**Hand-over note: visit to a chip failure-analysis laboratory**

They test single dies on silicon wafers by hand and want a manual wafer probe station with its own table. Other laboratories ask for the same, so plan on 120 a year. Build cost should stay under 30,000 dollars each.

**Wafers**
- 200 mm, also 100 mm, and broken pieces from 20 mm.
- Every die must come under the microscope.
- Loading must be at the front, with nothing above the wafer.
- Fine rotation of at least 6 degrees each way.

**Needles**
- Two needle positioners with each station, set down anywhere, with at least 10 mm of fine travel in each direction.
- They own others with magnetic feet. Allow 4 kg of positioners in all.
- One hand movement must part all needles from the wafer by at least 5 mm, and bring them back to the same height.

**Microscope**
- It takes their 5x, 10x and 50x objectives: thread 26 mm x 36 tpi, 95 mm parfocal.
- A camera and laser of 16 kg sit on top.
- It must rise at least 65 mm out of the way, and must not drop if a supply fails.

**Signals**
- Up to 500 V and 0.5 A at wafer and needles, on three-lug triaxial cables.
- They want to tie the surface under the positioners to earth or open that tie, but it must never become live to the touch.

**Room**
- Pumps shake the floor at 10 Hz and above. The picture at 50x must stay still.
- Floor space is 1.2 m wide by 1.4 m deep with the wafer in working position. The floor takes 500 kg.
- Compressed air at 5.5 to 7 bar and 115 V mains are there. Vacuum is not.
- Their fixtures screw to 1/4-20 holes on a 1 inch grid.

**Design reasoning**

**What has to keep still, and what has to move**

Wafer, needles and objective must not move against each other while the floor shakes. So all three stand on one stiff top, and only that top is isolated. The heavy case is the microscope. I rate its mount for 18 kg of camera and laser plus 14 kg of microscope. Cylinder, mount and focus block add about 10 kg, so some 42 kg or 412 N must rise.

**A stiff top within 500 kg**

A granite slab of 1016 x 1108 x 100 mm would weigh 315 kg (0.113 m³ at 2800 kg/m³). I take a steel honeycomb between two 4 mm skins instead: 33 + 35 + 21 kg, and about 6 kg of side walls. Granite would bring the station from 400 to over 600 kg. The upper skin is stainless steel with the customer's threaded grid; a sealed trough under each column of holes keeps spills out of the core.

Steel springs soft enough for 3 Hz would sink 28 mm and tilt as the stage travels. Four air isolators with three height valves level themselves. The front valve feeds both front isolators, so the top has three supports. Each isolator carries about 70 kg on an effective diameter of 92 mm. With 0.52 litres above its baffle this gives about 24 N/mm, or 3 Hz. At 10 Hz about a tenth of the floor's vertical motion should pass. A 1 mm orifice to a second chamber damps it.

**Bringing the wafer out and back**

X and Y each travel 203 mm on crossed roller ways, driven by 12 x 5 mm lead screws. Loading needs another 375 mm toward the operator. A longer Y screw would take 75 extra turns each way. A separate roll-out slide does it in one pull, and a turn button presses it back against its stop pin. Its rails are 520 mm long, so 145 mm still overlap when it is out, enough for the 133 mm roller cage.

For rotation, a screw of 1.25 mm pitch pushes an arm 71.6 mm long: one degree a turn, seven turns each way.

**A wafer at 500 V**

The chuck is nickel-plated aluminium, 200 mm across, in two plates. Three vacuum grooves of 13, 75 and 152 mm have a valve each, so pieces and small wafers hold too. It stands on PEEK insulators, 8.5 mm above the plate below with the levelling shims. The smallest air gap, round the screws that hold the insulators, is 2 mm.

**Lifting all needles with one lever**

Lowering the wafer by 5 mm would also part it from the needles, but it would leave the focus of the 50x at every step. So the wafer stays and the platen, the surface under the positioners, rises.

Magnetic feet call for steel. At 28 mm thick the platen would weigh 104 kg; pockets from below bring it to about 68 kg. Four posts guide it on 20 mm rods in ball bushes. A lever turns two shafts, joined by a link, with one cam under each rod. The lift is 5.5 mm over 45 degrees.

A spring in each post takes about 125 N of the weight. The lever then needs 2 N m, plus 4 N m for a cork brake that holds it at any height: 6 N m at 160 mm is 38 N. With the lever down, the cams stand 0.2 mm clear of their rollers. The platen then rests on its pads, which alone set the contact height.

Those pads are glass laminate and insulate the platen. A strap ties it to earth. With the strap open, two opposed diodes hold it below 1.2 V, so that it does not become live if a needle at 500 V touches it. The source can then drive 0.5 A through one of them without a time limit. Each is rated for 3 A, and at 0.5 A it makes less than 0.6 W.

**Sixteen kilograms on a microscope**

A bridge straight over the optical axis would carry the load without overhang, but its legs would stand where needles are set from the sides. I put it 393 mm behind the axis. The overhang costs about 140 N m, which twists the solid 198 x 38 mm aluminium beam by about 0.3 mrad.

The microscope rises 76 mm on three profile rails. A 40 mm piston at 4.83 bar gives 607 N, or 546 N after an estimated tenth for friction, against 412 N. A piloted check valve is screwed into the piston rod itself, so a lost hose or failed supply leaves the air locked in.

Focus uses a 12 x 3 mm screw rather than a rack, which would run down under this weight. A planetary reducer gives 0.1 mm a turn at the fine knobs. The turret leans 18 degrees, so only the objective in use stands upright.

**Positioners without house vacuum**

A small diaphragm pump on gel feet draws a vacuum of 0.053 MPa for chuck and positioners. Over a 38 mm seal this holds each base with 60 N. Three dovetail slides carry the needle, with screws of 0.5 mm pitch. A button releases one base alone.

The fitted hoses of 590 and 395 mm do not let both bases stand on the right. From the left manifold it is 0.20 m down to the platen, 0.75 m across behind its opening and 0.60 m forward to the far corner, 1.55 m in all. Between two opposite corners it is about 1.35 m. So two loose hoses of 1.8 m lie in the box, and push on in place of the fitted ones.

**Making 120 a year**

The cost aim rules out moulds and patterns. Most structural parts are milled from aluminium plate or block, with matching rail seats cut in one set-up. The frame is sawn steel tube, welded; the bridge legs are welded first and then machined at sole and joint face. Covers are laser-cut and folded. The two hose housings are sintered nylon, which needs no mould. All crossed roller ways share one 22 x 11 mm section in four lengths. Guides, lead screws, bearings, valves, isolator diaphragms, lenses, binocular tube, lamp and the board with its diodes are bought.

**Order of assembly**

The welded frame gets its glides, isolators and air valves, then the glued top. The stage is built up from its base: X, Y, roll-out, rotation, chuck. The lift posts follow with their shafts, then the bridge. The platen slides in from the front under the beam; its rear edge has threads for eye bolts. Transport, air lift and microscope come next, and positioners and lamp last.

**Check against the brief**

- Every die under the microscope: met with a condition. Y reaches 101.5 mm each way from the wafer's centre. X reaches 108.5 mm on one side and 94.5 mm on the other, so the last 5.5 mm there needs the microscope shifted, within its 12.7 mm.
- Clear loading: met, by 1.5 mm between chuck and platen edge with Y at the front.
- 100 mm wafers and 20 mm pieces: met; the inner groove ends at 14.2 mm.
- Rotation: met, 7 degrees each way.
- Positioners: met, two, with 11.7 mm on the shortest axis. Set down anywhere: met with the two loose hoses of 1.8 m; the fitted ones do not let both stand on the right. Platen load: met, 45 N or 4.6 kg. Magnetic feet: met.
- Needle lift: met, 5.5 mm. Return to the same height: to be tested.
- Camera and laser: their weight is met, with 18 kg; their connection is missed, since the lid on top is closed and has neither a light path nor mounting holes. The light must get past the eyepiece prism and the solid metal over it to a port with mounting holes in the lid, and the laser must never reach the eyepieces. Rise: met, 76 mm. Holding without air: to be tested.
- Objectives: met, in three of four turret places, with threads of 26 mm x 36 tpi and the focus for 95 mm parfocal within the travel.
- 500 V and 0.5 A: the chuck's smallest air gap of 2 mm stands about 6 kV. The surface path there, over the ends of the insulators, is only 1.9 mm; its creepage must be worked out to the standard, and the path lengthened if it is short. Leakage, and 0.5 A through a needle's point, are to be tested. Triaxial cables: met at the panel, with eight sockets, one of them wired to the chuck; missed beyond it, where the chuck has a coaxial lead and the needles a loose one with a 2 mm plug. Triaxial leads must run on to the chuck and each probe arm; whether the chuck's thicker one bends freely in the drag chain is to be tested. To be worked out are a cable for 500 V with clips and plugs to suit, where its guard ends at chuck and arms, and a tie that keeps its pull off the needles. Earth tie: met. Never live to the touch: to be tested with 0.5 A into the platen and the strap open; by their rating the diodes carry six times that and hold it below 1.2 V. But there is one diode each way, on one lead: if either fails open, the platen can become live. A second pair on a lead of its own must be added.
- Still picture at 50x: to be tested; the pump and the lamp's fan stand on the isolated top too, and must move off it if they blur the picture. The isolators' sideways stiffness and the bridge's own frequency are still to be worked out.
- Floor space: met, about 1.04 x 1.22 m with cords. Mass: met at an estimated 400 kg.
- Air, mains and hole grid: met; the regulator is set to 4.8 bar, and lamp and pump draw 165 W.
- 30,000 dollars: not costed; parts and machine hours at 120 a year must be priced before release. Bought guides, one rail section and the absence of moulds and patterns serve it.

At 500 V the chuck, the probe arms and their screws are bare live metal with no interlock. That I do not accept: a guard round chuck and needles needs a switch that cuts off the source when it is opened, so needles can be set only with the voltage off. Until then safe work at 500 V is missed. To be worked out are how the guard closes round the objective and round positioners that stand anywhere, how it leaves the front free for loading, and how its switch reaches the source.

Trade-offs I accept: the fine focus knobs spin when the coarse ones turn, the table holes have only three threads, and the platen is too heavy to lift by hand.

The model that follows does not have the guard, the triaxial leads, the camera port and the second pair of diodes yet. All four must be in it before release. The two loose hoses are not drawn in it either; they go on the packing list.

design.py (build123d, millimetres) builds the pieces and their assembly, and ends with product, the parts list, where each made piece names the folder of its shop programs. Its other words: bodies: what moves as one, the first standing still; joins: how the copies of a body hold; joints: a tree, each at 0 in the pose drawn; stops: copies that meet at the end of a range; loops: pins that close a linkage; couples: gears, screws, belts and cables; followers: pushed along until they touch; springs: their two ends; order: each copy with the way it comes from, and how far; show: about six seconds of the product at work; carries: the load of its use; yearly: how many are made in a year; spec: the ratings, loads, sizes and flows of such a product; turn: leaves its place by turning; aside: pushed off its place meanwhile; drives: what moves each axis; tools: tool points with their payload; unit: two parts of one bought reducer or screw; harnesses: wires and cables with their ends, holds and runs, cut to length. Part 1 of 9:

FILE: design.py
"""Manual 200 mm wafer probe station on its air-isolated table."""
import math
from collections import namedtuple

from build123d import *


RIGHT, LEFT, BACK, FRONT, UP, DOWN = (1, 0, 0), (-1, 0, 0), (0, 1, 0), (0, -1, 0), (0, 0, 1), (0, 0, -1)
SIDES = (-1, 1)
PITCH = {2: 0.4, 3: 0.5, 4: 0.7, 5: 0.8, 6: 1, 6.35: 1.27, 8: 1.25, 10: 1.5}
CLEARANCE = {3: 3.4, 4: 4.5, 5: 5.5, 6: 6.6, 6.35: 7, 8: 9}
CAP_HEAD = {3: 5.5, 4: 7, 5: 8.5, 6: 10, 6.35: 9.5, 8: 13}
BUTTON_HEAD = {3: 5.7, 4: 7.6, 5: 9.5, 6: 10.5}
LOW_HEAD_H = {4: 2.8}
DOWEL_GRIP = 0.02  # a hole that keeps a dowel or a pressed ring is so much smaller
BUSH_GRIP = 0.04  # a sintered bush is sold so much over its size
BOND_PLAY = 0.04  # room for the retaining compound in a bonded seat
STANDARD = {"Cap": "ISO4762", "Countersunk": "ISO10642", "Button": "ISO7380", "Set": "ISO4026"}
BLACK_SCREWS = {("Button", 3, 5), ("Countersunk", 3, 16), ("Countersunk", 4, 16), ("Cap", 3, 8), ("Cap", 4, 12)}  # black-oxide steel, like the set screws; the others are stainless


class Span(namedtuple("Span", "lo hi")):
    mid = property(lambda self: (self.lo + self.hi) / 2)
    size = property(lambda self: self.hi - self.lo)


Room = namedtuple("Room", "x y z")
Coil = namedtuple("Coil", "d wire turns free")
Guide = namedtuple("Guide", "width height length cage roller screw screw_y pitch holes")
Mitre = namedtuple("Mitre", "module teeth face distance")
Disc = namedtuple("Disc", "d bore t fitted")
Chain = namedtuple("Chain", "inside width height radius pitch")


def room(x0, x1, y0, y1, z0, z1):
    """An upright box by its faces, measured from the datum of its module."""
    return Room(*(Span(*sorted(pair)) for pair in ((x0, x1), (y0, y1), (z0, z1))))


def facing(at, way, x_way=None):
    """A frame at a point, its z axis along way."""
    return Plane(origin=at, z_dir=way, x_dir=x_way or (BACK if abs(Vector(way).X) > 0.99 else RIGHT if abs(Vector(way).X) < 1e-6 else UP)).location


def polar(radius, angle):
    return radius * math.cos(math.radians(angle)), radius * math.sin(math.radians(angle))


def circle_of(radius, count, z, start=0):
    return [(*polar(radius, start + k * 360 / count), z) for k in range(count)]


class Screws:
    """A pattern of like screws. Its points lie on the joint face; grip is what they clamp; the pattern stands once in each of frames."""
    patterns = []

    def __init__(self, kind, d, length, grip, way, points, *frames):
        self.kind, self.d, self.length, self.grip, self.frames = kind, d, length, grip, frames
        self.seats = [facing(Vector(p) - Vector(way) * grip, -Vector(way)) for p in points]
        self.name = f"Table screw {length}" if kind == "Table" else f"{kind} screw M{d}x{length}"
        self.first = 1 + sum(len(s.places()) for s in Screws.patterns if s.name == self.name)
        Screws.patterns.append(self)

    def places(self):
        return [frame * seat for frame in self.frames for seat in self.seats]

    def names(self, *frames):
        count = len(self.seats)
        return [f"{self.name}-{self.first + f * count + k}" for f in frames or range(len(self.frames)) for k in range(count)]


class Holders:
    """Like clips or tie points, by the names of their places. A place's z stands out of the face and its x runs along the lines, which lie reach to its side, on a bed so high."""
    kinds = []

    def __init__(self, name, how, reach, bed, places, screw=None):
        self.name, self.how, self.reach, self.bed, self.places = name, how, reach, bed, places
        self.frames = list(places.values())
        self.screws = screw and Screws(*screw, DOWN, [(0, 0, 0)], *self.frames)
        Holders.kinds.append(self)


# ---- Table. Datum: the middle of the frame, on the floor.
table_x, table_y, table_z = -32, 182, 762
table = Pos(table_x, table_y, 0)
top_w, top_d, top_h, top_corner = 1016, 1108, 100, 25
skin_t, skin_lip, band_t, band_inset, corner_cap_leg = 4, 2, 2, 2, 60  # thickness of skins and bands
grid, grid_columns, grid_rows, grid_thread = 25.4, 38, 41, 6.35  # table holes 1/4-20 UNC at 1 inch; as in such tables, the skin gives three threads, which outlast a stainless screw
core_h = top_h - 2 * skin_t  # slings pass under the top, between the legs
cup_w, cup_depth = 10, 12  # a sealed trough under each column of holes
leg_w, leg_wall, leg_corner, leg_x, leg_y, leg_z = 152.4, 4.8, 10, 390, 453, Span(4, 630)
leg_hose_d, leg_hose_z, grommet = 12, 420, (8, 17, 13.2, 2)
sole_t, sole_z, glide_d, glide_h, glide_thread, glide_stud = 10, 36, 80, 20, 10, 40
glide_hex, leg_window, leg_window_corner = (17, 8), room(-55, 55, 0, leg_w, -sole_z, sole_z), 6.5  # spanners reach the glide and its lock nut through a window under the side rail
thin_nut = (16, 10, 5)  # across flats, thread, height
rail_wall, tapped_rail_wall, rail_corner = 3, 4, 5
rail_vent_d = 5  # lets the air out while a tube is welded shut
upper_rail, upper_rail_z = (50, 100), 571
lower_cross_rail, lower_side_rail, lower_rail_z = (50, 80), (120, 80), 273
brace_section, brace_reach = (30, 80), 176
leg_cap_t, leg_cap_bore = 8, 112
can_d, can_bore, can_step, can_h, can_floor, can_flange_d, can_flange_t = 110, 100, 94, 170, 8, 144, 6  # air isolator
baffle_t, baffle_depth, orifice_d = 4, 70, 1  # restrictor between spring chamber and damping chamber
diaphragm_t, clamp_ring_t, isolator_piston_d, isolator_screw_r = 1, 14, 84, 62  # the diaphragm rolls in the clamp ring, which squeezes its rim; without air the top rests on the ring
clamp_lip, piston_neck_d, piston_shoulder_z, piston_spigot = (74, 3), 70, 9, (30, 3.5)  # the ring's lip stops the piston upward and sideways, and its spigot keeps the top in place
isolator_z = leg_z.hi + leg_cap_t + can_flange_t
level_valve, level_valve_z, level_valve_x = room(-25, 25, 0, 28, -25, 25), 590, 230

legs = [table * Pos(i * leg_x, j * leg_y) * Rot(0, 0, 90 + 90 * j) for j in SIDES for i in SIDES]
isolators = [at * Pos(0, 0, isolator_z) for at in legs]
corner_turns = {(1, 1): 0, (-1, 1): 90, (-1, -1): 180, (1, -1): 270}
braces = [table * Pos(i * (leg_x - (lower_side_rail[0] + brace_reach) / 2), j * (leg_y - (lower_cross_rail[0] + brace_reach) / 2), lower_rail_z) * Rot(0, 0, turn - 45) for (i, j), turn in corner_turns.items()]
core = table * Pos(0, 0, table_z - skin_t - core_h)
corner_caps = [core * Pos(i * (top_w / 2 - top_corner), j * (top_d / 2 - top_corner)) * Rot(0, 0, turn) for (i, j), turn in corner_turns.items()]
upper_cross_rails = [table * Pos(0, j * leg_y, upper_rail_z) * Rot(0, 0, 90 + 90 * j) for j in SIDES]
level_valve_seats = [Pos(x, upper_rail[0] / 2, level_valve_z - upper_rail_z) for x in (0, -level_valve_x, level_valve_x)]
level_valves = [upper_cross_rails[k > 0] * seat for k, seat in enumerate(level_valve_seats)]
isolator_screws = Screws("Countersunk", 5, 30, can_flange_t + diaphragm_t + clamp_ring_t, DOWN, circle_of(isolator_screw_r, 6, -can_flange_t), *isolators)
air_header = upper_cross_rails[1] * level_valve_seats[0]
air_tee, tee_block, tee_pitch = upper_cross_rails[0] * level_valve_seats[2], room(-25, 25, 0, 24, -8, 8), 10  # the front valve feeds both front isolators
level_valve_screws = Screws("Cap", 4, 30, 24, FRONT, [(i * 18, 0, 0) for i in SIDES], *level_valves, air_header, air_tee)


def column(k):
    return table_x + (k + 0.5) * grid


def row(k):
    return table_y + (k - (grid_rows - 1) / 2) * grid


# ---- Wafer stage. Datum: the table top, under the middle of the platen's width.
stage = Pos(0, 0, table_z)
x_range, y_range, roll_stroke, theta_range = Span(-109.5, 93.5), Span(-83.5, 119.5), 375, 7  # with Y at the front, the roll-out brings the whole chuck out from under the platen
stage_base = room(-146, 211, -373, 190, 0, 15)
x_plate, x_plate_ear = room(-172, 160, -245, 175, 26, 36), room(-172, -96, -262, -245, 26, 36)
y_plate, y_plate_ear = room(-93, 116, -255, 265, 38, 54), room(-157, -93, -125, -95, 38, 44)
latch_lift = 0.2  # the roll-out plate stands so far proud of the carriage, and lifts the latch against its wave washer
roll_plate = room(-93, 104, y_plate.y.lo - latch_lift, y_plate.y.hi, 57, 65)
x_guide = Guide(22, 11, 320, 180, 4, 4, 6.6, 80, 4)  # crossed roller way, 4 mm rollers
y_guide = x_guide._replace(length=400, cage=150, holes=5)
roll_guide = x_guide._replace(length=y_plate.y.size, cage=133, holes=7)
guide_relief, guide_side_gap = 0.5, 2
x_guide_y, x_guide_x, y_guide_offset, y_guide_y = Span(-170, 152), 14, 55, -37
# Both fixed rails of an axis lie against ribs, one runner against a shoulder; set screws press the other runner onto its rollers.
# The runners' screws bear on flat counterbores and float 0.25 each way in their holes; those of the pressed runner are tightened last.
rib_w, base_rib_h, carriage_rib_h, skirt_z, preload_gap, preload_z, preload_thread = 10, 3, 1.5, 16.5, 0.3, 6, 12
roll_lands, roll_land_h = (Span(roll_plate.y.lo, -135), Span(-88, -48), Span(75, roll_plate.y.hi)), 2  # both runners of the roll-out lie against these
roll_span = Span(y_plate.x.lo + 6, y_plate.x.hi)  # its left fixed rail lies against a rib; set screws in a wall press the right one, whose cap screws stay in reach
roll_wall = y_plate._replace(x=Span(y_plate.x.hi, y_plate.x.hi + 7))
# The chuck's hose and lead follow X in a rolling loop on the table behind the stage, and Y and the roll-out in a drag chain on the X carriage.
clip_post, clip_post_stud = (7, 25), (4, 8)  # across flats and length; it holds the loop clear of the stage base
chain, chain_x, chain_bend_y, chain_links = Chain(10, 16.5, 15, 48, 20), 133, -65, (9, 13)  # links of the lower and upper run; the load position takes up 229 of the upper run's 260
chain_end_t, chain_end_y, chain_flange_x, chain_tine = 2, Span(-10, 20), -25, (4, 12)  # hose and lead are tied to the tine
mast_t, mast_x, mast_y = 4, Span(62, 122), (150, 182, 220)  # toe, web and end of the shelf; the web stays before the tie link
ear_corner = 6.5
stop_pin_d, x_stop, y_stop, roll_stop = 6, (-10, -80, 5), (-10, -37, 26), (35, -225, 44)
x_stop_length, stop_pin_length = 24, 16
# A screw's travel ends where its nut meets a collar, so a forced knob loads nothing else. The pins lie further out, and keep a carriage on its ways while its drive is off.
stop_collar, overtravel = (20, 5), 1
lead_d, lead, journal_d, journal_flat, bearing_block_t = 12, 5, 8, 0.5, 20
lead_nut, lead_nut_screw_x = room(-17, 17, -12, 12, -15, 15), 12
lead_bearing = (8, 12.5, 22, 7)  # 608: bore, inner ring, outside, width
bearing_lip, bearing_nip = 1.5, 0.4  # the fixed pair and its spacer lie in one bore and stand proud of it, so the retainer clamps even the narrowest rings on the lip
retainer_d, retainer_bore, retainer_t, retainer_ear, retainer_screw_r = 27, 19.5, 3, 8, 15  # holds the outer ring in its seat
# A lock nut, run up tight and eased a fifth of a turn, presses the inner rings toward the screw's shoulder through a disc spring: 150 N of preload, ten times the driving force.
bearing_spring, bearing_nut, bearing_nut_slot, journal_pitch = Disc(16, 8.2, 0.4, 0.55), (17, 5.5), (3, 1.5), 0.75
stage_knob_d, stage_knob_neck, stage_knob_steps, stage_knob_screw_z = 50, 22, (1, 19, 31, 60), 10
knob_stub_d, knob_stub, stage_knob_recess = 7, Span(6, 20), 18  # the knob's neck covers the lock nut, and its set screw carries torque alone
x_screw_y, x_screw_z, y_screw_x = -414, -2, -139
y_screw_z = y_plate_ear.z.hi + lead_nut.y.hi
cover_t = 1.5
x_cover, y_cover, y_cover_slot_z = room(-243, 212, -445, -383, -34, 25), room(-173.5, -94.5, -262, 55, 28, 77), 47
apron = room(*x_cover.x, -382, stage_base.y.lo, x_cover.z.lo + cover_t, stage_base.z.hi)
x_head = room(x_cover.x.hi - bearing_block_t, x_cover.x.hi, x_cover.y.lo + cover_t, apron.y.lo, apron.z.lo, x_cover.z.hi - cover_t)
x_tail, x_end_cap = x_head._replace(x=Span(-148, -128)), x_head._replace(x=Span(x_cover.x.lo, x_cover.x.lo + 12))
y_head = room(*x_plate_ear.x, y_cover.y.lo, y_cover.y.lo + bearing_block_t, x_plate.z.hi, y_cover.z.hi - cover_t)
y_tail = y_head._replace(y=Span(y_cover.y.hi - bearing_block_t, y_cover.y.hi))
x_cover_path = [(x_cover.y.hi, x_head.z.lo), (x_head.y.lo, x_head.z.lo), (x_head.y.lo, x_head.z.hi), (x_cover.y.hi, x_head.z.hi)]
y_cover_path = [(y_head.x.lo, y_cover.z.lo), (y_head.x.lo, y_head.z.hi), (y_head.x.hi, y_head.z.hi), (y_head.x.hi, y_cover_slot_z)]
strap, strap_pad_length, strap_lip = room(5, 39, -432, -205, 16, 22), 36, 8
plug_x, plug_z, plug_hole, plug_head = -195, -12, 22, 28
name_plate, rating_plate = room(-210, 182, -428, -392, 25, 26), room(100, 180, -445.5, -445, -24, 14)

x_ways = [stage * Pos(x_guide_x, y, stage_base.z.hi) * Rot(0, 0, turn) for y, turn in zip(x_guide_y, (180, 0))]
x_runners = [Pos(x_plate.x.hi - x_guide.length / 2 - x_guide_x, 0) * at for at in x_ways]
y_ways = [stage * Pos(y_plate.x.mid + i * y_guide_offset, y_guide_y, x_plate.z.hi) * Rot(0, 0, -90 * i) for i in SIDES]
y_runners = [Pos(0, -y_range.mid) * at for at in y_ways]
roll_ways = [stage * Pos(x - i * roll_guide.width / 2, y_plate.y.mid, roll_plate.z.lo - roll_guide.height) * Rot(0, 0, 90 * i) for i, x in zip(SIDES, roll_span)]
clip_post_seat = stage * facing((70, x_plate.y.hi, 30), BACK)
chain_runs, chain_top = [links * chain.pitch for links in chain_links], chain.radius + chain.height / 2
chain_bend = stage * Pos(chain_x, chain_bend_y, x_plate.z.hi + chain_top)
chain_end = chain_bend * Pos(0, chain_runs[1], chain_top)
mast_top = x_plate.z.hi + 2 * chain_top
mast_paths = [[(mast_y[1] - mast_t, mast_top - 3 * mast_t), (mast_y[1] - mast_t, roll_plate.z.hi + mast_t), (mast_y[0], roll_plate.z.hi + mast_t)],
              [(mast_y[1], roll_plate.z.hi + 3 * mast_t), (mast_y[1], mast_top - mast_t), (mast_y[2], mast_top - mast_t)]]
x_drive = stage * facing((x_head.x.lo, x_screw_y, x_screw_z), LEFT, BACK)  # z runs from the head block along the screw
y_drive = stage * facing((y_screw_x, y_head.y.hi, y_screw_z), BACK, LEFT)
lead_drives, lead_lengths = (x_drive, y_drive), (x_head.x.lo - x_tail.x.hi, y_tail.y.lo - y_head.y.hi)
lead_nut_z, lead_ranges = (x_head.x.lo - strap.x.mid, y_plate_ear.y.mid - y_head.y.hi), (Span(-x_range.hi, -x_range.lo), y_range)
lead_nuts = [at * Pos(0, 0, z) for at, z in zip(lead_drives, lead_nut_z)]
lead_bearings = [at * Pos(0, 0, z) for at, length in zip(lead_drives, lead_lengths) for z in (bearing_nip - lead_bearing[3], bearing_lip - bearing_block_t, length)]
bearing_spacer_z = Span(bearing_lip - bearing_block_t + lead_bearing[3], bearing_nip - lead_bearing[3])
bearing_springs = [at * Pos(0, 0, bearing_lip - bearing_block_t - bearing_spring.fitted) for at in lead_drives]
retainers = [at * facing((0, 0, z), way) for at, length in zip(lead_drives, lead_lengths) for z, way in ((bearing_nip, UP), (length, DOWN))]
stage_knobs = [at * Pos(0, 0, -bearing_block_t) * Rot(180, 0, 0) for at in lead_drives]


def guide_holes(guide):
    return [(k - (guide.holes - 1) / 2) * guide.pitch for k in range(guide.holes)]


def way_screws(guide, length, frames):
    return Screws("Cap", guide.screw, length, guide.height - guide_relief - guide.screw - 0.2, DOWN, [(x, -guide.screw_y, 0) for x in guide_holes(guide)], *frames)


def runner_screws(guide, length, plate_t, frames):
    return Screws("Low head", guide.screw, length, plate_t - LOW_HEAD_H[guide.screw] - 0.2, DOWN, [(x, guide.screw_y, guide.height) for x in guide_holes(guide)], *frames)


base_screws = Screws("Table", grid_thread, 12.7, 8, DOWN, [(column(i), row(j), 0) for i in (-4, 8) for j in (0, 3, 20)], stage)
x_way_screws, y_way_screws, roll_way_screws = way_screws(x_guide, 12, x_ways), way_screws(y_guide, 12, y_ways), way_screws(roll_guide, 12, roll_ways)
x_runner_screws = runner_screws(x_guide, 16, x_plate.z.size, x_runners)
y_runner_screws = runner_screws(y_guide, 12, y_plate.z.hi - x_plate.z.hi - y_guide.height, y_runners)
roll_runner_screws = runner_screws(roll_guide, 12, roll_plate.z.size, roll_ways)
x_preload_screws = Screws("Set", 4, 8, 8, FRONT, [(x, x_guide.width / 2, preload_z) for x in guide_holes(x_guide)], x_runners[1])
y_preload_screws = Screws("Set", 4, 8, 8, FRONT, [(x - y_guide.pitch / 2, y_guide.width / 2, preload_z) for x in guide_holes(y_guide)[1:]], y_runners[1])
roll_preload_screws = Screws("Set", 4, 6, 6, BACK, [(x, -roll_guide.width / 2, 3.5) for x in guide_holes(roll_guide)], roll_ways[1])
chain_screws = Screws("Button", 3, 8, (chain.height - chain.inside) / 2, DOWN, [(0, chain_runs[0] + y, -chain_top) for y in (8, 16)], chain_bend)
chain_end_screws = Screws("Button", 3, 8, chain_end_t, DOWN, [(chain_flange_x + 6, y, 0) for y in (1, 14)], chain_end)
mast_screws = Screws("Button", 4, 12, mast_t, DOWN, [(x, mast_y[0] + 8, roll_plate.z.hi) for x in (70, 87)], stage)
strap_screws = Screws("Countersunk", 4, 16, x_plate.z.size, DOWN, [(strap.x.mid, y, x_plate.z.lo) for y in (-235, -215)], stage)
lead_nut_screws = Screws("Cap", 4, 30, lead_nut.y.size, FRONT, [(i * lead_nut_screw_x, lead_nut.y.lo, 0) for i in SIDES], *lead_nuts)
apron_screws = Screws("Cap", 5, 20, apron.y.size, BACK, [(x, apron.y.hi, 9) for x in (-90, -30, 80, 160)], stage)
x_head_screws, x_tail_screws, x_end_screws = (Screws("Countersunk", 5, 20, apron.y.size, FRONT, [(b.x.mid + (b is x_end_cap), apron.y.lo, z) for z in (-22, 5)], stage) for b in (x_head, x_tail, x_end_cap))
y_head_screws, y_tail_screws = (Screws("Cap", 5, 25, 17, DOWN, [(x, b.y.mid, b.z.lo) for x in (-158, -112)], stage) for b in (y_head, y_tail))
x_cover_screws = Screws("Button", 3, 8, cover_t, BACK, [(b.x.mid, b.y.lo, -22) for b in (x_head, x_tail)], stage)
x_cover_top_screw = Screws("Button", 4, 8, cover_t, DOWN, [(x_head.x.mid, -391, x_head.z.hi)], stage)
y_cover_screws = Screws("Button", 3, 6, cover_t, RIGHT, [(b.x.lo, b.y.mid, z) for b in (y_head, y_tail) for z in (44, 66)], stage)
retainer_screws = Screws("Cap", 3, 10, retainer_t, DOWN, [(0, j * retainer_screw_r, 0) for j in SIDES], *retainers)
stage_knob_screws = Screws("Set", 4, 6, 6, RIGHT, [(journal_flat - knob_stub_d / 2, 0, stage_knob_screw_z)], *stage_knobs)

# Roll-out latch: a turn button that presses the roll-out plate back against its stop pin.
latch = stage * facing((strap.x.mid, y_plate.y.lo, y_plate.z.mid), FRONT)
latch_r, latch_reach, latch_t, latch_turn, latch_pin_d, latch_pin_r, latch_pin_length = 8, 18, 9.2, 90, 2, 5, 8
latch_edge, latch_groove, latch_ramp_w, latch_ramp_angle = 0.8, 3.5, 3, 12  # the nose rides onto the plate up a ramp; ramp and pivot are greased
pivot_screw = (5, 10, 4, 7, 9, 4)  # shoulder screw: shoulder, its length, thread, its length, head, its height

# ---- Theta stage and chuck. Datum: the chuck's axis, on the roll-out plate.
chuck_x = 8
theta = stage * Pos(chuck_x, 0, roll_plate.z.hi)
theta_housing_d, theta_housing_h, theta_flange_d, theta_flange_t = 62, 32, 90, 6
theta_bearing, theta_bearing_z = (25, 28.8, 37, 7), (10, 25)  # 6805
theta_sleeve_z = Span(theta_bearing_z[0] + theta_bearing[3], theta_bearing_z[1])  # the cap clamps the inner rings on a sleeve that is matched to the housing for a light preload
spindle_d, spindle_top, preload_cap_t = 36, 64.5, 4
tangent_hub_d, tangent_z, tangent_w, finger_w, finger_foot = 54, Span(35, 43), 12, 16, 9
theta_thread, theta_screw_z, tangent_ball_d, tangent_ball_y = 8, 18, 6, -5
tangent_r = round(PITCH[theta_thread] / math.radians(1), 1)  # one degree a turn
theta_stroke = theta_range * PITCH[theta_thread]
theta_bracket = room(tangent_r - 17, tangent_r + 17, -130, -112, 0, 28)
spring_block = theta_bracket._replace(y=Span(50, 64))
theta_spring, theta_spring_y, spring_guide = Coil(10, 1, 20, 72), Span(3, 54), (6, 40)
feed_journal, feed_bush, running_play, thread_relief = 6, (10, 8), 0.04, 2.5  # the theta screw and the transport's screws run in like bushes
barrel_d, barrel_spigot, barrel_length, barrel_thread_length, theta_tip_d = 20, 12, 102, 22, 11
theta_anvil = (6, 12)  # a hardened dowel in the screw's tip meets the ball
thimble_d, thimble_sleeve_d, thimble_length, thimble_sleeve, thimble_bore = 32, 24, 27, 23, 20
chuck_d, adjust_t, insulator_h, carrier_t, chuck_t = 200, 10, 8, 10, 12  # wafer chuck for 200 mm wafers
insulator_d, insulator_spigot, chuck_screw_r, shim_t = 14, 8, 91, 0.5  # shims under the insulators level the chuck
insulator_bore, insulator_washer = 4.1, (4.3, 12, 1)  # the washer spreads 1250 N to 13 MPa
wand_slot, wand_slot_corner = room(-10, 10, -chuck_d, -82, -4, 0), 5.5  # tweezers or a wand reach under the wafer's front edge
zone_d, zone_groove, zone_port_d = (13, 75, 152), (1.2, 0.5), 1
zone_chambers, zone_chamber_depth, zone_feed_r, zone_seal_r = ((0, 30), (36.5, 56), (64, 79)), 0.8, (26, 48, 70), (34, 60, 83)
zone_feed_angle, barb_window_d = (250, 215, 190), 13
seal_cord, seal_groove = 2, (2.6, 1.7)  # rings of 50 Shore A, squeezed 15%: more would bow the chuck
carrier_z = spindle_top + adjust_t + shim_t + insulator_h
chuck_z = carrier_z + carrier_t
micrometer = theta * facing((tangent_r, theta_bracket.y.lo, theta_screw_z), FRONT)  # z runs from the bracket toward the thimble
tangent_line = facing((tangent_r, 0, theta_screw_z), BACK)
theta_tip = theta_bracket.y.lo - tangent_ball_y + tangent_ball_d / 2
theta_thread_z = Span(-theta_bracket.y.size - theta_stroke, barrel_thread_length - theta_bracket.y.size + theta_stroke)
thimble = micrometer * Pos(0, 0, barrel_length + theta_stroke)
zone_feeds = [(*polar(r, a), carrier_z) for r, a in zip(zone_feed_r, zone_feed_angle)]
zone_seals = theta * Pos(0, 0, chuck_z - seal_groove[1] / 2)
insulator_points = circle_of(chuck_screw_r, 3, 0, 30)
theta_housing_screws = Screws("Cap", 4, 12, theta_flange_t, DOWN, circle_of(38, 4, 0), theta)
preload_screw = Screws("Countersunk", 5, 12, preload_cap_t + 0.2, UP, [(0, 0, theta_bearing_z[0] + 0.2)], theta)
tangent_screw = Screws("Set", 5, 8, 8, RIGHT, [(journal_flat - spindle_d / 2, 0, tangent_z.mid)], theta)
theta_bracket_screws, spring_block_screws = (Screws("Cap", 4, 30, 24, DOWN, [(tangent_r + i * 12, b.y.mid, 0) for i in SIDES], theta) for b in (theta_bracket, spring_block))
barrel_screw = Screws("Set", 4, 6, 6, DOWN, [(tangent_r, theta_bracket.y.mid, theta_screw_z + barrel_spigot / 2)], theta)
thimble_screw = Screws("Set", 4, 6, 6, LEFT, [(feed_journal / 2 - journal_flat, 0, 12)], thimble)
adjust_screws = Screws("Countersunk", 5, 20, adjust_t, DOWN, circle_of(11, 3, spindle_top), theta)
insulator_screws = Screws("Cap", 4, 35, adjust_t + shim_t + 2 * insulator_h + insulator_washer[2], UP, [(x, y, carrier_z) for x, y, _ in insulator_points], theta)
chuck_screws = Screws("Countersunk", 4, 16, carrier_t, UP, circle_of(chuck_screw_r, 6, chuck_z), theta)
lug_t, toothed_washer = 0.8, (4.3, 8, 0.5)  # the washer bites through to the metal
base_lug = stage * facing((-136, stage_base.y.hi + toothed_washer[2], stage_base.z.mid), BACK, LEFT)
chuck_lead_angle = 13  # lug and clip stand in line
chuck_lug = theta * facing((0, chuck_screw_r, carrier_z - toothed_washer[2]), DOWN, polar(-1, chuck_lead_angle))
lead_clip_t, lead_clip_reach, lead_clip_mouth, chuck_lead_d = 2, 8, 1.5, 2  # the lead is pushed in from the rim once the chuck is on
lead_clip = theta * Pos(-42, 73, spindle_top + adjust_t) * Rot(0, 0, chuck_lead_angle)
lead_clip_screw = Screws("Button", 4, 8, lead_clip_t, DOWN, [(0, 0, 0)], lead_clip)

# ---- Platen and its lift. Datum of each post: the push rod's axis, on the table top.
platen_w, platen_t, platen_corner, platen_opening, platen_edge, platen_y, platen_z = 750, 28, 52, 317, 1.5, 18, 174
platen_notch, platen_round, platen_half = (342, 160), 6, platen_w / 2  # the notch clears the right leg of the bridge and the plugs in its jacks
platen_outline = [(platen_corner - platen_half, -platen_half), (platen_half - platen_corner, -platen_half), (platen_half, platen_corner - platen_half), (platen_half, platen_notch[1]), platen_notch,
                  (platen_notch[0], platen_half), (-platen_half, platen_half), (-platen_half, platen_corner - platen_half)]
pocket_depth, pocket, pocket_rib, pocket_ring_d, pocket_corner = 16, (123, 167), 10, 356, 12  # ribbed underside
side_pocket, side_pocket_at = (84, 350), (313, -30)
eye_thread, eye_depth, eye_x = 10, 21, 200  # two eye bolts in the rear edge and a sling through the opening lift the platen
platen = stage * Pos(0, platen_y, platen_z)
post_foot = room(-33, 33, -107, 34, 0, 18)
post, post_edge = room(-29, 29, -93, 20, post_foot.z.hi, 166), 2
post_screw_y = (-100, -100 + 5 * grid)
post_span, post_pitch = 24 * grid, 20 * grid
posts = [stage * Pos(column(-12) + i * post_span, row(0) - post_screw_y[0] + j * post_pitch) for j in (0, 1) for i in (0, 1)]
cam_pocket, cam_pocket_corner = room(-25, 19, -77, 11.5, post.z.lo, 83), 10.5
shaft_d, shaft_play, shaft_z, shaft_bush = 12, 0.03, 55, (18, 8)
platen_lift, lever_swing = 5.5, 45
cam_slack = 0.2  # with the lever down the cams stand clear of the rollers, and the pads on the posts alone fix the contact height
cam_throw = (platen_lift + cam_slack) / 2 / math.sin(math.radians(lever_swing / 2))
cam_centre = polar(cam_throw, 180 + lever_swing / 2)
cam_d, cam_w, cam_hub_d, cam_hub_y, cam_pin_y, cam_root = 34, 5, 20, 11.3, 7, 0.5
cross_pin, roller, roller_pin_length = (4, 20), (5, 8.5, 16, 5), 18  # roller: bearing 625
roller_z = shaft_z + cam_slack + cam_centre[1] + math.sqrt(((cam_d + roller[2]) / 2) ** 2 - cam_centre[0] ** 2)
push_rod_d, fork_w, fork_z, ball_bush = 20, 5.4, Span(-5, 10), (32, 80)
pad, pad_screw_x, rear_pad_screw_x = room(-14, 48, -14, 14, post.z.hi, platen_z), (12, 24, 36), 39
pad_sink, spring_cup = 4.5, (29, 3)  # pads of laminate, their sunk screws and a cup round each spring insulate the platen from the posts
pad_key, rod_top = room(-9, 9, -5, 5, pad.z.lo - 3, pad.z.lo), post.z.hi - 0.3  # the key seats in a slot across the push rod's top, and so squares the roller to its cam
lock_tongue = room(42, pad.x.hi, -7, 7, 134, pad.z.lo)
lever_y, lever_d, lever_reach, lever_grip, lever_spigot = -59, 11, 171, (14, 22), (10, 14)
lever_hub = room(-22, 10, lever_y - 11, lever_y + 11, -10, 10)
lever_guard, guard_top_x, lever_slot = room(-55, post.x.lo, -72, -26, 46, 162), -32, (34, 16)
lock_z, lock_knob_d, lock_knob_h, lock_stud, lock_turn = 143, 46, 38, (8, 12), 90
lock_housing_d, lock_housing_x, lock_slot_w = 44, -59, 8.8
lock_gap = PITCH[lock_stud[0]] * lock_turn / 360
friction_d, friction_washer_t, friction_disc_t, friction_plate, friction_screw_r = 36, 2, 10, (62, 40, 5), 23
crank_r, crank_y, link_w, link_t = 38, Span(20.3, 30.3), 16, 9.5
crank_pin = polar(crank_r, 90 + lever_swing / 2)
# A spring in each post carries 125 N of the platen's 680 N. The rest keeps the rollers on the cams, and turns the lever with 2 N m under the rated load.
balance_spring, balance_y, balance_z = Coil(24, 2.5, 16, 114), -45, Span(110, platen_z)
friction_gap = 1.8  # each cork washer is squeezed to this
brake_spring, brake_spring_length, brake_washer = Coil(10, 1.6, 5, 22.5), 16, (5.3, 10, 1)  # 146 N under each friction screw give 4 N m; 0.3 of wear takes 5% of it
friction_disc_y = post.y.lo - friction_gap - friction_disc_t / 2
shaft_pin_y = (cam_pin_y, post_pitch + cam_pin_y, post_pitch + crank_y.mid, lever_y, post_pitch + friction_disc_y)
shaft_y = Span(cam_pocket.y.lo - shaft_bush[1], post_pitch + crank_y.hi)
post_shafts = [at * Pos(0, 0, shaft_z) for at in posts]
shaft_bushes = [at * facing((0, y, 0), FRONT) for y, count in ((post.y.hi, 4), (cam_pocket.y.lo, 2)) for at in post_shafts[:count]]
cross_pins = [at * Pos(0, y, cross_pin[1] / 2) for at, count in zip(post_shafts, (5, 3)) for y in shaft_pin_y[:count]]
lever_pin = Pos(lever_hub.x.lo + lever_spigot[1] / 2, lever_y, cross_pin[1] / 2)
pads = [at * Rot(0, 0, 0 if k % 2 else 180) for k, at in enumerate(posts)]
brake = posts[2] * facing((0, post.y.lo, shaft_z), FRONT)
brake_stack = 2 * friction_gap + friction_disc_t
shaft_body_d, shaft_body_y = 20, Span(post.y.hi + 3, post_pitch + post.y.lo - 22)  # stiff between the posts, so that the cams turn together
crank_pivots = [at * facing((crank_pin[0], crank_y.hi, crank_pin[1]), BACK) for at in post_shafts[2:]]
lock_knob = posts[0] * facing((-lock_tongue.x.hi - lock_gap, 0, lock_z), LEFT)
post_screws = Screws("Table", grid_thread, 15.9, 11, DOWN, [(i * grid, y, 0) for i in SIDES for y in post_screw_y], *posts)
post_front_screws = Screws("Table", grid_thread, 15.9, 11, DOWN, [(0, post_screw_y[0], 0)], *posts[:2])
post_foot_screws = Screws("Cap", 5, 20, 11, UP, [(i * 23, y, post.z.lo) for i in SIDES for y in (-85, 14.5)], *posts)
pad_screws = Screws("Button", 6, 16, pad.z.hi - pad_sink - pad_key.z.lo, DOWN, [(0, 0, pad_key.z.lo)], *posts)
platen_screws = Screws("Countersunk", 4, 35, platen_t, DOWN, [(x, 0, platen_z) for x in pad_screw_x], *pads[:2])
rear_platen_screws = Screws("Cap", 5, 20, pad.z.size, UP, [(rear_pad_screw_x, j * 7, platen_z) for j in SIDES], *pads[2:])
guard_screws = Screws("Cap", 4, 12, 4, RIGHT, [(post.x.lo, -38, z) for z in (92, 128)], posts[0])
lock_housing_screws = Screws("Cap", 4, 30, 23, RIGHT, [(post.x.lo, j * 15, lock_z) for j in SIDES], posts[0])
friction_screws = Screws("Cap", 5, 45, brake_stack + friction_plate[2] + brake_spring_length + brake_washer[2], DOWN, [(*polar(friction_screw_r, a), 0) for a in (90, 235, 305)], brake)
brake_springs = [at * Pos(0, 0, -brake_washer[2] - brake_spring_length) for at in friction_screws.places()]
platen_lug = platen * facing((-330, platen_half + toothed_washer[2], 10), BACK, DOWN)

# Toggle valves: three chuck zones, chuck vacuum and microscope lift. Datum: the front edge of the mounting face.
vacuum_valve, air_valve = room(-15.5, 15.5, 0, 35, 0, 40), room(-18, 18, 0, 35, 0, 51)
toggle_z, toggle_nose, toggle_length, toggle_throw, valve_port_z = 25, (10, 6), 15, 30, (18, 32)
release_outlet = facing((10, air_valve.y.hi + 8, toggle_z), BACK)  # the air valve's second outlet, to the check valve's pilot
exhaust_port, silencer = facing((0, 0, 38), FRONT), (7, 3, 8)  # across flats, height of the hexagon, whole height
zone_valves = [stage * Pos(x, -118, roll_plate.z.hi) for x in (-13.5, -45, -76.5)]
zone_header = stage * Pos(-66, 65, roll_plate.z.hi) * Rot(0, 0, 180)
vacuum_valves = [*zone_valves, posts[1] * facing((post.x.hi, -74, 119), RIGHT, DOWN)]
lift_valve = posts[1] * facing((post.x.hi, -74, 64), RIGHT, DOWN)
toggles = [at * Pos(0, -toggle_nose[1] + 2, toggle_z) * Rot(90 - toggle_throw / 2, 0, 0) for at in (*vacuum_valves, lift_valve)]
valve_screws = Screws("Cap", 4, 30, 24, DOWN, [(i * 10, 20, 0) for i in SIDES], *vacuum_valves, lift_valve)
barb_thread, barb_hex, barb_length, barb_bore = (5, 4), (8, 4), 16, 1.6  # every M5 fitting and plug goes in on thread sealant

# ---- Bridge. Datum: the middle between its feet, on the table top.
bridge = stage * Pos(table_x, row(29))
bridge_y = Span(-99, 99)
bridge_foot, bridge_leg, beam = room(356, 457, *bridge_y, 0, 16), room(382, 420, *bridge_y, 16, 418), room(-340, 340, *bridge_y, 478, 516)
shoulder_flat, shoulder_drop, shoulder_knee_z, shoulder_screw_z, bridge_edge = 25, 4, 452, 496, 2
bridge_dowel, bridge_dowel_y = (6, 20), 45
leg_anchor_z, gusset_anchors = 120, ((bridge_leg.x.mid, 264), (bridge_leg.x.mid, 420), (250, 453))  # tie points on the back of the bridge; the gusset's first holds the lines off its cut edge
gusset_t, gusset_tip_x, gusset_tip_z, gusset_lap = 6, 128, 253, 30
manifold_x, manifold_z, manifold_w, manifold_d, manifold_h, manifold_flange, manifold_port_y = 397, 371, 26, 42, 94, (9, 5), -29
manifold_barbs, manifold_pitch, manifold_gallery = 5, 16, 4.2
jack_strip, jack_x, jack_z, jack_count, jack_pitch, jack_d = room(-12, 12, -18, 0, -70, 70), 394, 208, 6, 20, 8
jack_ear, jack_thread_pitch = (11, 5), 0.75
bridge_sides = [bridge * Rot(0, 0, 180), bridge]
gussets = [bridge * Pos(0, bridge_y.hi + gusset_t / 2) * Rot(0, 0, turn) for turn in (180, 0)]
manifolds = [bridge * Pos(i * manifold_x, bridge_y.lo, manifold_z) * Rot(0, 90 - 90 * i, 0) for i in SIDES]
manifold_ports = [facing((-manifold_w / 4, manifold_w / 4 - manifold_d, (k - (manifold_barbs - 1) / 2) * manifold_pitch), (-1, -1, 0), UP) for k in range(manifold_barbs)]
manifold_elbows = [bridge * facing((i * manifold_x, bridge_y.lo + manifold_port_y, manifold_z + manifold_h / 2), UP, (i, 1, 0)) for i in SIDES]
jack_strips = [bridge * Pos(i * jack_x, bridge_y.lo, jack_z) for i in SIDES]
jack_seats = [facing((0, jack_strip.y.lo, (k - (jack_count - 1) / 2) * jack_pitch), FRONT) for k in range(jack_count)]
service_block = room(-20, 20, -15, 15, 0, 24)
weld_stock = 1.5  # left on the sole and the joint face of each bridge leg until it is welded
bridge_foot_screws = Screws("Table", grid_thread, 15.9, 11, DOWN, [(column(k) - table_x, j * 3 * grid, 0) for k in (14, 17) for j in SIDES], *bridge_sides)
shoulder_screws = Screws("Cap", 8, 30, 14, LEFT, [(beam.x.hi, y, shoulder_screw_z) for y in (-70, -20, 20, 70)], *bridge_sides)
dowel_seats = [facing((beam.x.hi, j * bridge_dowel_y, shoulder_screw_z), RIGHT) for j in SIDES]
gusset_holes = [(bridge_leg.x.lo + 16, z) for z in (280, 390)] + [(x, beam.z.lo + 16) for x in (160, 290)]
gusset_screws = Screws("Cap", 6, 20, gusset_t, FRONT, [(i * x, bridge_y.hi, z) for i in SIDES for x, z in gusset_holes], bridge)
manifold_screws = Screws("Button", 4, 12, manifold_flange[1], BACK, [((manifold_w + manifold_flange[0]) / 2, 0, j * 22) for j in SIDES], *manifolds)
manifold_plugs = Screws("Button", 5, 6, 0, UP, [(i * manifold_x, bridge_y.lo + manifold_port_y, manifold_z - manifold_h / 2) for i in SIDES], bridge)
jack_screw_z = jack_strip.z.hi - jack_ear[0] / 2
jack_lugs = [at * facing((0, -jack_ear[1] - toothed_washer[2], -jack_screw_z), FRONT, DOWN) for at in jack_strips]
jack_strip_screws = Screws("Button", 4, 12, jack_ear[1], BACK, [(0, 0, jack_screw_z)], *jack_strips)
jack_lug_screws = Screws("Cap", 4, 16, jack_ear[1] + toothed_washer[2] + lug_t, BACK, [(0, 0, -jack_screw_z)], *jack_strips)

# Ground link: two binding posts, one on the platen and one on earth. A strap shorts them; with it open, two opposed diodes hold the platen within 1.2 V.
ground_link = bridge * facing((-bridge_leg.x.lo, 45, 100), RIGHT)  # on the inner face of the left leg
link_housing, link_pocket, link_notch_w, link_screw_x = room(-33, 33, -17, 17, 0, 16), room(-21, 21, -14, 14, 0, 12.5), 7, 27
link_board, binding_pitch, binding_y = room(-18, 18, -7.5, 7.5, 0, 1.6), 19, 5  # the posts take a twin 4 mm banana plug
link_diode, link_diode_y = (5.4, 3.6, 2.3), 3  # two diodes in SMB cases, side by side between the posts
binding_d, binding_collar, binding_stud, binding_thread, binding_cap_h, binding_nut = 12, 4, (4, 12), (6, 12), 10, (7, 4, 3.2)
shorting_w, shorting_t, shorting_hole = 12, 1, 6.3
binding_seats = [Pos(i * binding_pitch / 2, binding_y, link_housing.z.hi) for i in SIDES]
binding_posts = [ground_link * seat for seat in binding_seats]
diode_board = ground_link * Pos(0, binding_y, link_pocket.z.hi) * Rot(0, 180, 0)
link_lugs = [ground_link * facing((i * binding_pitch / 2, binding_y, link_pocket.z.hi - link_board.z.size), DOWN, FRONT) for i in SIDES]
link_screws = Screws("Cap", 4, 25, link_housing.z.size, DOWN, [(i * link_screw_x, 0, 0) for i in SIDES], ground_link)

# Connector panel. Datum: the foot of its face, on the beam.
panel = bridge * Pos(-243, -98, beam.z.hi)
panel_t, panel_w, panel_z, panel_lean, panel_foot, panel_foot_d = 2, 190, Span(7, 90), 14, Span(-82, 85), 36
socket_first, socket_pitch, socket_columns, socket_z, socket_rise = -52, 37.7, 4, 48, 12
socket_block = room(-16, 16, 0, 8, -32, 32)
triax_flange, triax_thread, triax_barrel, triax_nut = (21, 3), (12.7, 0.907, 13), (9.7, 14), (16, 3)  # three-lug triaxial bayonet, 1/2-28 UNEF
socket_blocks = [panel * Pos(socket_first + k * socket_pitch, panel_t, socket_z) for k in range(socket_columns)]
socket_seats = [facing((0, 0, j * socket_rise), FRONT) for j in SIDES]
sockets = [at * seat for at in socket_blocks for seat in socket_seats]
panel_screws = Screws("Button", 4, 8, panel_t, DOWN, [(x, 28, 0) for x in (-71, 78)], panel)
socket_block_screws = Screws("Button", 3, 8, panel_t, BACK, [(0, 0, 27), (0, 0, -27), (-11, 0, 0)], *socket_blocks)
panel_earth, panel_washer, panel_nut = (86, panel_t, 14), (3.2, 6, 0.4), (5.5, 3, 2.4)  # washer, lug and nut
panel_lug = panel * facing(panel_earth, BACK, UP) * Pos(0, 0, panel_washer[2])
panel_earth_screw = Screws("Button", 3, 6, panel_t, BACK, [panel_earth], panel)

# ---- Microscope transport and air lift. Datum: the beam's top, behind the optical axis.
axis_x, axis_y = 7, 18
transport = stage * Pos(axis_x, 310, beam.z.hi)
transport_travel, scope_lift = 25.4, 76
transport_base, transport_corner, level_washer_d = room(-107, 87, -5, 170, 3, 15), 12, 16
transport_feet, level_screw_offset = room(-97, 77, 14, 155, 0, transport_base.z.lo), 14
lower_slide, upper_slide = room(-93, 73, -8, 122, 17, 33), room(-93, 73, -34, 117, 35, 49)
slide_tongue = room(-37, 37, -84, upper_slide.y.lo, *upper_slide.z)
small_guide = x_guide._replace(length=160, cage=146, pitch=40)  # 21 rollers: the rated 117 N m put 335 N on the last one, of 390 allowed
lower_guide_y, slide_tail_x = transport_base.y.lo + small_guide.length / 2, Span(34, 65)  # two tails of the lower slide carry the runners' rear ends
lower_guide_offset, upper_guide_y, transport_stop = 40, (10, 90), (0, 30, 5)
cheek_t, cheek_y, cheek_top, cheek_ridge_y, cheek_eave_z = 8, Span(-20, 117), 202, 24, 104
lift_base = room(upper_slide.x.lo + cheek_t, upper_slide.x.hi - cheek_t, -14, -4, upper_slide.z.hi, 200)
back_wall = lift_base._replace(y=Span(105, 115), z=Span(upper_slide.z.hi, 98))
cheek_cleat = room(-6, 6, lift_base.y.hi + 1, back_wall.y.lo - 1, upper_slide.z.hi, 59)
hood_path = [(lift_base.y.lo, lift_base.z.hi), (cheek_ridge_y - 1, lift_base.z.hi), (back_wall.y.hi, cheek_eave_z - 1), (back_wall.y.hi, 80)]
hood_x = Span(lift_base.x.lo + 0.3, lift_base.x.hi - 0.3)
feed_thread, feed_pitch, feed_collar_d, feed_stub, feed_nut, feed_hole = 8, 1, 13, 14, (12, 16), (8.5, 48)
cross_screw_y, cross_screw_z, cross_thread_length, feed_thread_length = 6, 97, 63, 43
nut_post = room(upper_slide.x.mid - 12, upper_slide.x.mid + 12, 43, 67, lower_slide.z.hi, cross_screw_z + 10)
feed_block = room(-20, 20, 158, transport_base.y.hi, transport_base.z.hi, 37)
# Each screw's thrust collar reaches as far as its nut may come; two jammed nuts end the cross travel on the other side.
feed_collar = Span(lower_slide.y.hi + transport_travel / 2 - feed_block.y.hi, -feed_block.y.size - 0.05)
cross_collar = Span(nut_post.x.hi + transport_travel / 2 - upper_slide.x.hi, -cheek_t - 0.05)
stop_nut, stop_nut_z = (13, feed_thread, 4), cross_collar.lo - transport_travel - nut_post.x.size

# A spring round each screw pushes the nut away from the knob with 20 to 45 N, which takes up the play of thread and thrust face.
feed_spring, feed_spring_z = Coil(16.5, 1.3, 9, 72), Span(lower_slide.y.hi - feed_block.y.hi, -feed_block.y.size)
cross_spring, cross_spring_z = Coil(16.5, 1.3, 12, 106), Span(nut_post.x.hi - upper_slide.x.hi, -cheek_t)
feed_knob_d, feed_knob_h = 40, 21
bearing_cap = room(upper_slide.x.lo - 2, upper_slide.x.lo, -12, 18, 83, 120)
lift_carriage, lift_block, mount_plate = room(-73, 73, -38, -30, 60, 198), room(-54, 54, -88, -38, 67, 202), room(-54, 54, -124, -88, -128, 202)
lift_rail_x, lift_rail, lift_rail_waist, lift_rail_pitch = 45, (15, 10), 12.6, 40  # miniature profile rail 15
lift_runner, lift_runner_holes = room(-29.4, 29.4, -16, 16, 4, 16), 25
lift_lug, lift_stop = room(-84, -62, lift_carriage.y.hi, -16, 77, 108), room(-5, 5, -13, 0, -6, 6)
lift_bore, lift_bore_top, lift_piston_h, lift_seal, lift_rod_d, lift_rod_thread, lift_rod_bore = 40, 165, 14, (35, 3), 12, 10, 4
piston_groove, lift_rod_neck = Span(5, 9), 7.8
gland, gland_spigot = room(-36, 36, -23, 23, -6, 0), 4
lift_piston_z = lift_block.z.lo + gland_spigot + scope_lift
lift_rod_z = Span(upper_slide.z.lo - 8, lift_piston_z + 12)
check_valve = room(-8, 8, -8, 8, -24, 0)  # screwed into the rod: it lets air out only while its pilot has pressure, and then through its own throttle
pilot_port = facing((check_valve.x.hi + 8, 0, check_valve.z.mid), RIGHT)
pod_y, pod_h, pod_wall, pod_ear = Span(62, 167), 94, 3, (14, 4)
pod_feet, pod_tops = (Span(-208, -118), Span(95, 173)), (Span(-195, -122), Span(99, 158))

lower_ways = [transport * Pos(lower_slide.x.mid + i * lower_guide_offset, lower_guide_y, transport_base.z.hi) * Rot(0, 0, -90 * i) for i in SIDES]
upper_ways = [transport * Pos(upper_slide.x.mid, y, lower_slide.z.hi) * Rot(0, 0, turn) for y, turn in zip(upper_guide_y, (180, 0))]
feed_knobs = [transport * facing((feed_block.x.mid, feed_block.y.hi, lower_slide.z.mid), BACK), transport * facing((upper_slide.x.hi, cross_screw_y, cross_screw_z), RIGHT)]
feed_nut_seat = facing((feed_block.x.mid, lower_slide.y.hi, lower_slide.z.mid), FRONT)
feed_bushes = [micrometer * Pos(0, 0, barrel_length - feed_bush[1]), feed_knobs[0] * Pos(0, 0, -feed_bush[1]), *(feed_knobs[1] * Pos(0, 0, -z) for z in (upper_slide.x.size, cheek_t))]
cheek_cleats = [transport * Pos(x - i * cheek_cleat.x.hi, 0) for i, x in zip(SIDES, lift_base.x)]
lift_rails = [transport * facing((i * lift_rail_x, lift_carriage.y.hi, lift_carriage.z.mid), BACK, UP) for i in (-1, 0, 1)]  # three runners share the moment of the overhung microscope
lift_runners = [at * Pos(lift_carriage.z.size / 2 - lift_runner.x.hi, 0) for at in lift_rails]
lift_stops = [transport * Pos(lift_base.x.lo + lift_stop.x.hi, lift_base.y.lo, z) for z in (lift_lug.z.lo - lift_stop.z.hi, lift_lug.z.hi + scope_lift + lift_stop.z.hi)]
cylinder = transport * Pos(0, lift_block.y.mid)
check_valve_seat = cylinder * Pos(0, 0, lift_rod_z.lo)
gland_seat = cylinder * Pos(0, 0, lift_block.z.lo)
pod_blocks = [transport * Pos(top.mid, pod_y.mid) for top in pod_tops]
transport_screws = Screws("Cap", 6, 20, 8, DOWN, [(x, y, 0) for x in transport_feet.x for y in transport_feet.y], transport)
level_screws = Screws("Set", 6, 12, 12, DOWN, [(x, y - j * level_screw_offset, 0) for x in transport_feet.x for j, y in zip(SIDES, transport_feet.y)], transport)  # jack the base while its washers are fitted
lower_way_screws, upper_way_screws = way_screws(small_guide, 12, lower_ways), way_screws(small_guide, 12, upper_ways)
lower_runner_screws = runner_screws(small_guide, 12, lower_slide.z.hi - transport_base.z.hi - small_guide.height, lower_ways)
upper_runner_screws = runner_screws(small_guide, 12, upper_slide.z.hi - lower_slide.z.hi - small_guide.height, upper_ways)
lower_preload_screws, upper_preload_screws = (Screws("Set", 3, 4, 4, FRONT, [(x, small_guide.width / 2, small_guide.height / 2) for x in guide_holes(small_guide)], ways[1]) for ways in (lower_ways, upper_ways))
feed_block_screws = Screws("Cap", 4, 30, feed_block.z.size, DOWN, [(feed_block.x.mid + i * 14, feed_block.y.mid, feed_block.z.lo) for i in SIDES], transport)
feed_knob_screws = Screws("Set", 4, 6, 6, LEFT, [(feed_journal / 2 - journal_flat, 0, 9)], *feed_knobs)
nut_post_screws = Screws("Cap", 4, 30, 22, DOWN, [(nut_post.x.mid + i * 6, nut_post.y.mid, nut_post.z.lo) for i in SIDES], transport)
wall_screws = Screws("Countersunk", 5, 25, upper_slide.z.size, UP, [(x, b.y.mid, b.z.lo) for b in (lift_base, back_wall) for x in (-60, -10, 40)], transport)
left_cheek_screws, right_cheek_screws = (Screws("Countersunk", 4, 16, cheek_t, way, [(x, b.y.mid, z) for b, zs in ((lift_base, (58, 132, 168)), (back_wall, (80,))) for z in zs], transport) for x, way in zip(lift_base.x, (RIGHT, LEFT)))
left_foot_screws, right_foot_screws = (Screws("Countersunk", 3, 16, cheek_t, way, [(x, back_wall.y.mid - k * 25, cheek_cleat.z.mid) for k in range(5)], transport) for x, way in zip(lift_base.x, (RIGHT, LEFT)))
cleat_screws = Screws("Countersunk", 4, 20, cheek_cleat.z.size, DOWN, [(0, y, cheek_cleat.z.lo) for y in (27, 73)], *cheek_cleats)
bearing_cap_screws = Screws("Button", 3, 8, bearing_cap.x.size, RIGHT, [(bearing_cap.x.hi, bearing_cap.y.mid + i * 11, bearing_cap.z.mid + j * 14.5) for i in SIDES for j in SIDES], transport)
cheek_plugs = Screws("Button", 3, 5, 0, BACK, [(upper_slide.x.lo + cheek_t / 2, cheek_y.lo, z) for z in (130, 177)], transport)  # blank two holes in the left cheek's edge
hood_screws = Screws("Button", 3, 6, cover_t, FRONT, [(x, back_wall.y.hi, 88) for x in (-55, 35)], transport)
lift_rail_screws = Screws("Cap", 3, 12, 5.5, DOWN, [((k - 1.5) * lift_rail_pitch, 0, 0) for k in range(4)], *lift_rails)
lift_runner_screws = Screws("Cap", 3, 10, 6.5, DOWN, [(i * lift_runner_holes / 2, j * lift_runner_holes / 2, lift_runner.z.hi) for i in SIDES for j in SIDES], *lift_runners)
lift_lug_screws = Screws("Countersunk", 3, 16, lift_carriage.y.size, BACK, [(-67, lift_lug.y.lo, lift_lug.z.mid + j * 9) for j in SIDES], transport)
lift_stop_screws = Screws("Cap", 4, 12, 6, BACK, [(0, 0, 0)], *lift_stops)
lift_block_screws = Screws("Countersunk", 5, 20, lift_carriage.y.size, FRONT, [(i * 28, lift_block.y.hi, z) for i in SIDES for z in (105, 185)], transport)
gland_screws = Screws("Countersunk", 4, 16, gland.z.size, UP, [(i * 29, 0, 0) for i in SIDES], gland_seat)
mount_screws = Screws("Cap", 5, 40, 31, BACK, [(0, lift_block.y.lo, 172)] + [(i * 27, lift_block.y.lo, z) for i in SIDES for z in (172, 131, 90)], transport)
pod_screws = [Screws("Button", 4, 12, pod_ear[1], DOWN, [(foot.mid + i * 28, pod_y.hi + pod_ear[0] / 2, 0) for i in SIDES], transport) for foot in pod_feet]
service_screws = Screws("Cap", 4, 30, service_block.z.size, DOWN, [(i * 14, 0, 0) for i in SIDES], *pod_blocks, zone_header)
lug_screws = Screws("Button", 4, 8, lug_t + toothed_washer[2], DOWN, [(0, 0, -toothed_washer[2])], chuck_lug, platen_lug, base_lug)

# ---- Microscope. Datum: the point of the optical axis where the axes of all objectives meet.
scope = stage * Pos(axis_x, axis_y, 376)
focus_range = Span(-9, 41)  # a wafer is sharp at -6.8; on the lower stop the 50x stays clear of it and of the lifted needles
focus_block, focus_chamfer = room(-57, 57, 91, 168, -36, 193), 39
focus_way_w, focus_way_depth, focus_end = 50, 10, room(-30, 30, 92, 128.5, 0, 3)
dovetail_angle, dovetail_play, focus_gib_t = 60, 0.05, 4
dovetail_slope = 1 / math.tan(math.radians(dovetail_angle))
# The coarse shaft turns an upright lead screw through mitre gears: 3 mm a turn, and 0.1 mm a turn or 0.002 mm a tick at the fine knobs. The screw locks itself.
focus_shaft_y, focus_shaft_z, focus_mitre, focus_gear_hub_d = 137, 57, Mitre(1.25, 24, 6, 24), 22
focus_lead, focus_collar, focus_nut = 3, (18, 3), room(-17, 17, -10, 10, 0, 16)
focus_bearing = room(-22, 22, -10, 12, 0.05, 10)
coarse_shaft_d, fine_shaft_d, fine_ratio = 10, 4, 30
# The fine shaft drives the reducer's input by a flat; its output carries the coarse shaft on one side and the right coarse knob on the other. As on such microscopes, the fine knobs spin when the coarse ones turn.
# Only friction holds the reducer's case: a disc spring clamps it between bronze faces with 570 N. Focusing under the rated load takes 0.9 N m; at a stop the case slips at 1.9 N m, 0.08 N m at the fine knobs.
clutch_spring, clutch_t, clutch_bore, clutch_ear, clutch_reach = Disc(25, 12.2, 0.7, 1), 1.5, 19, 8, 15  # the plate's two ears lie in a slot of the block
clutch_cover_d, clutch_cover_x, clutch_screw_r = 46, Span(focus_block.x.hi - 3, focus_block.x.hi), 18
reducer_d, reducer_length, reducer_input_d, reducer_hub_d = 28, 20, 7, 18
reducer_x = Span(*(clutch_cover_x.lo - clutch_spring.fitted - clutch_t - x for x in (reducer_length, 0)))
reducer_socket, clutch_slot_x = Span(reducer_x.lo - 12, reducer_x.lo - 2), reducer_x.hi - 0.5
coarse_knob_d, coarse_knob_h, fine_knob_d, fine_knob_h, fine_dial, fine_ticks = 56, 20, 27, 23, (31, 7), 50
coarse_flutes, flute_d, flute_depth, fine_grooves, coarse_collar = 6, 60, 1.5, (13, 18), (35, 2)
tick_d, tick_depth = 1, 0.15  # cut by a small end mill
drag_washer, focus_wave, wave_seat_d, wave_gap = (44, 1), (10.2, 16, 0.2), 17, 0.8  # 30 N on each drag washer
scope_body, body_edge, body_brow, body_chin, body_belly = room(-60, 60, -73, 90, -76, 79), 10, 13, (-28, -33), 50
label_recess, label_corner = room(-45, 45, scope_body.y.lo, scope_body.y.lo + 0.5, -42, 60), 8
body_pocket, body_pocket_corner, light_bore, lamp_y = room(-36, 36, -52, 78, -3, scope_body.z.hi), 11, 20, 55
nest_depth, nest_play = 2, 0.06  # the prisms are cemented in milled nests, whose walls square them
head, head_front_y, head_wall, head_floor, lid_t = room(-57, 57, -60, 90, scope_body.z.hi, 226), -20, 6, 10, 8
eye_angle, eye_axis_z, eye_spacing = 30, 102, 69
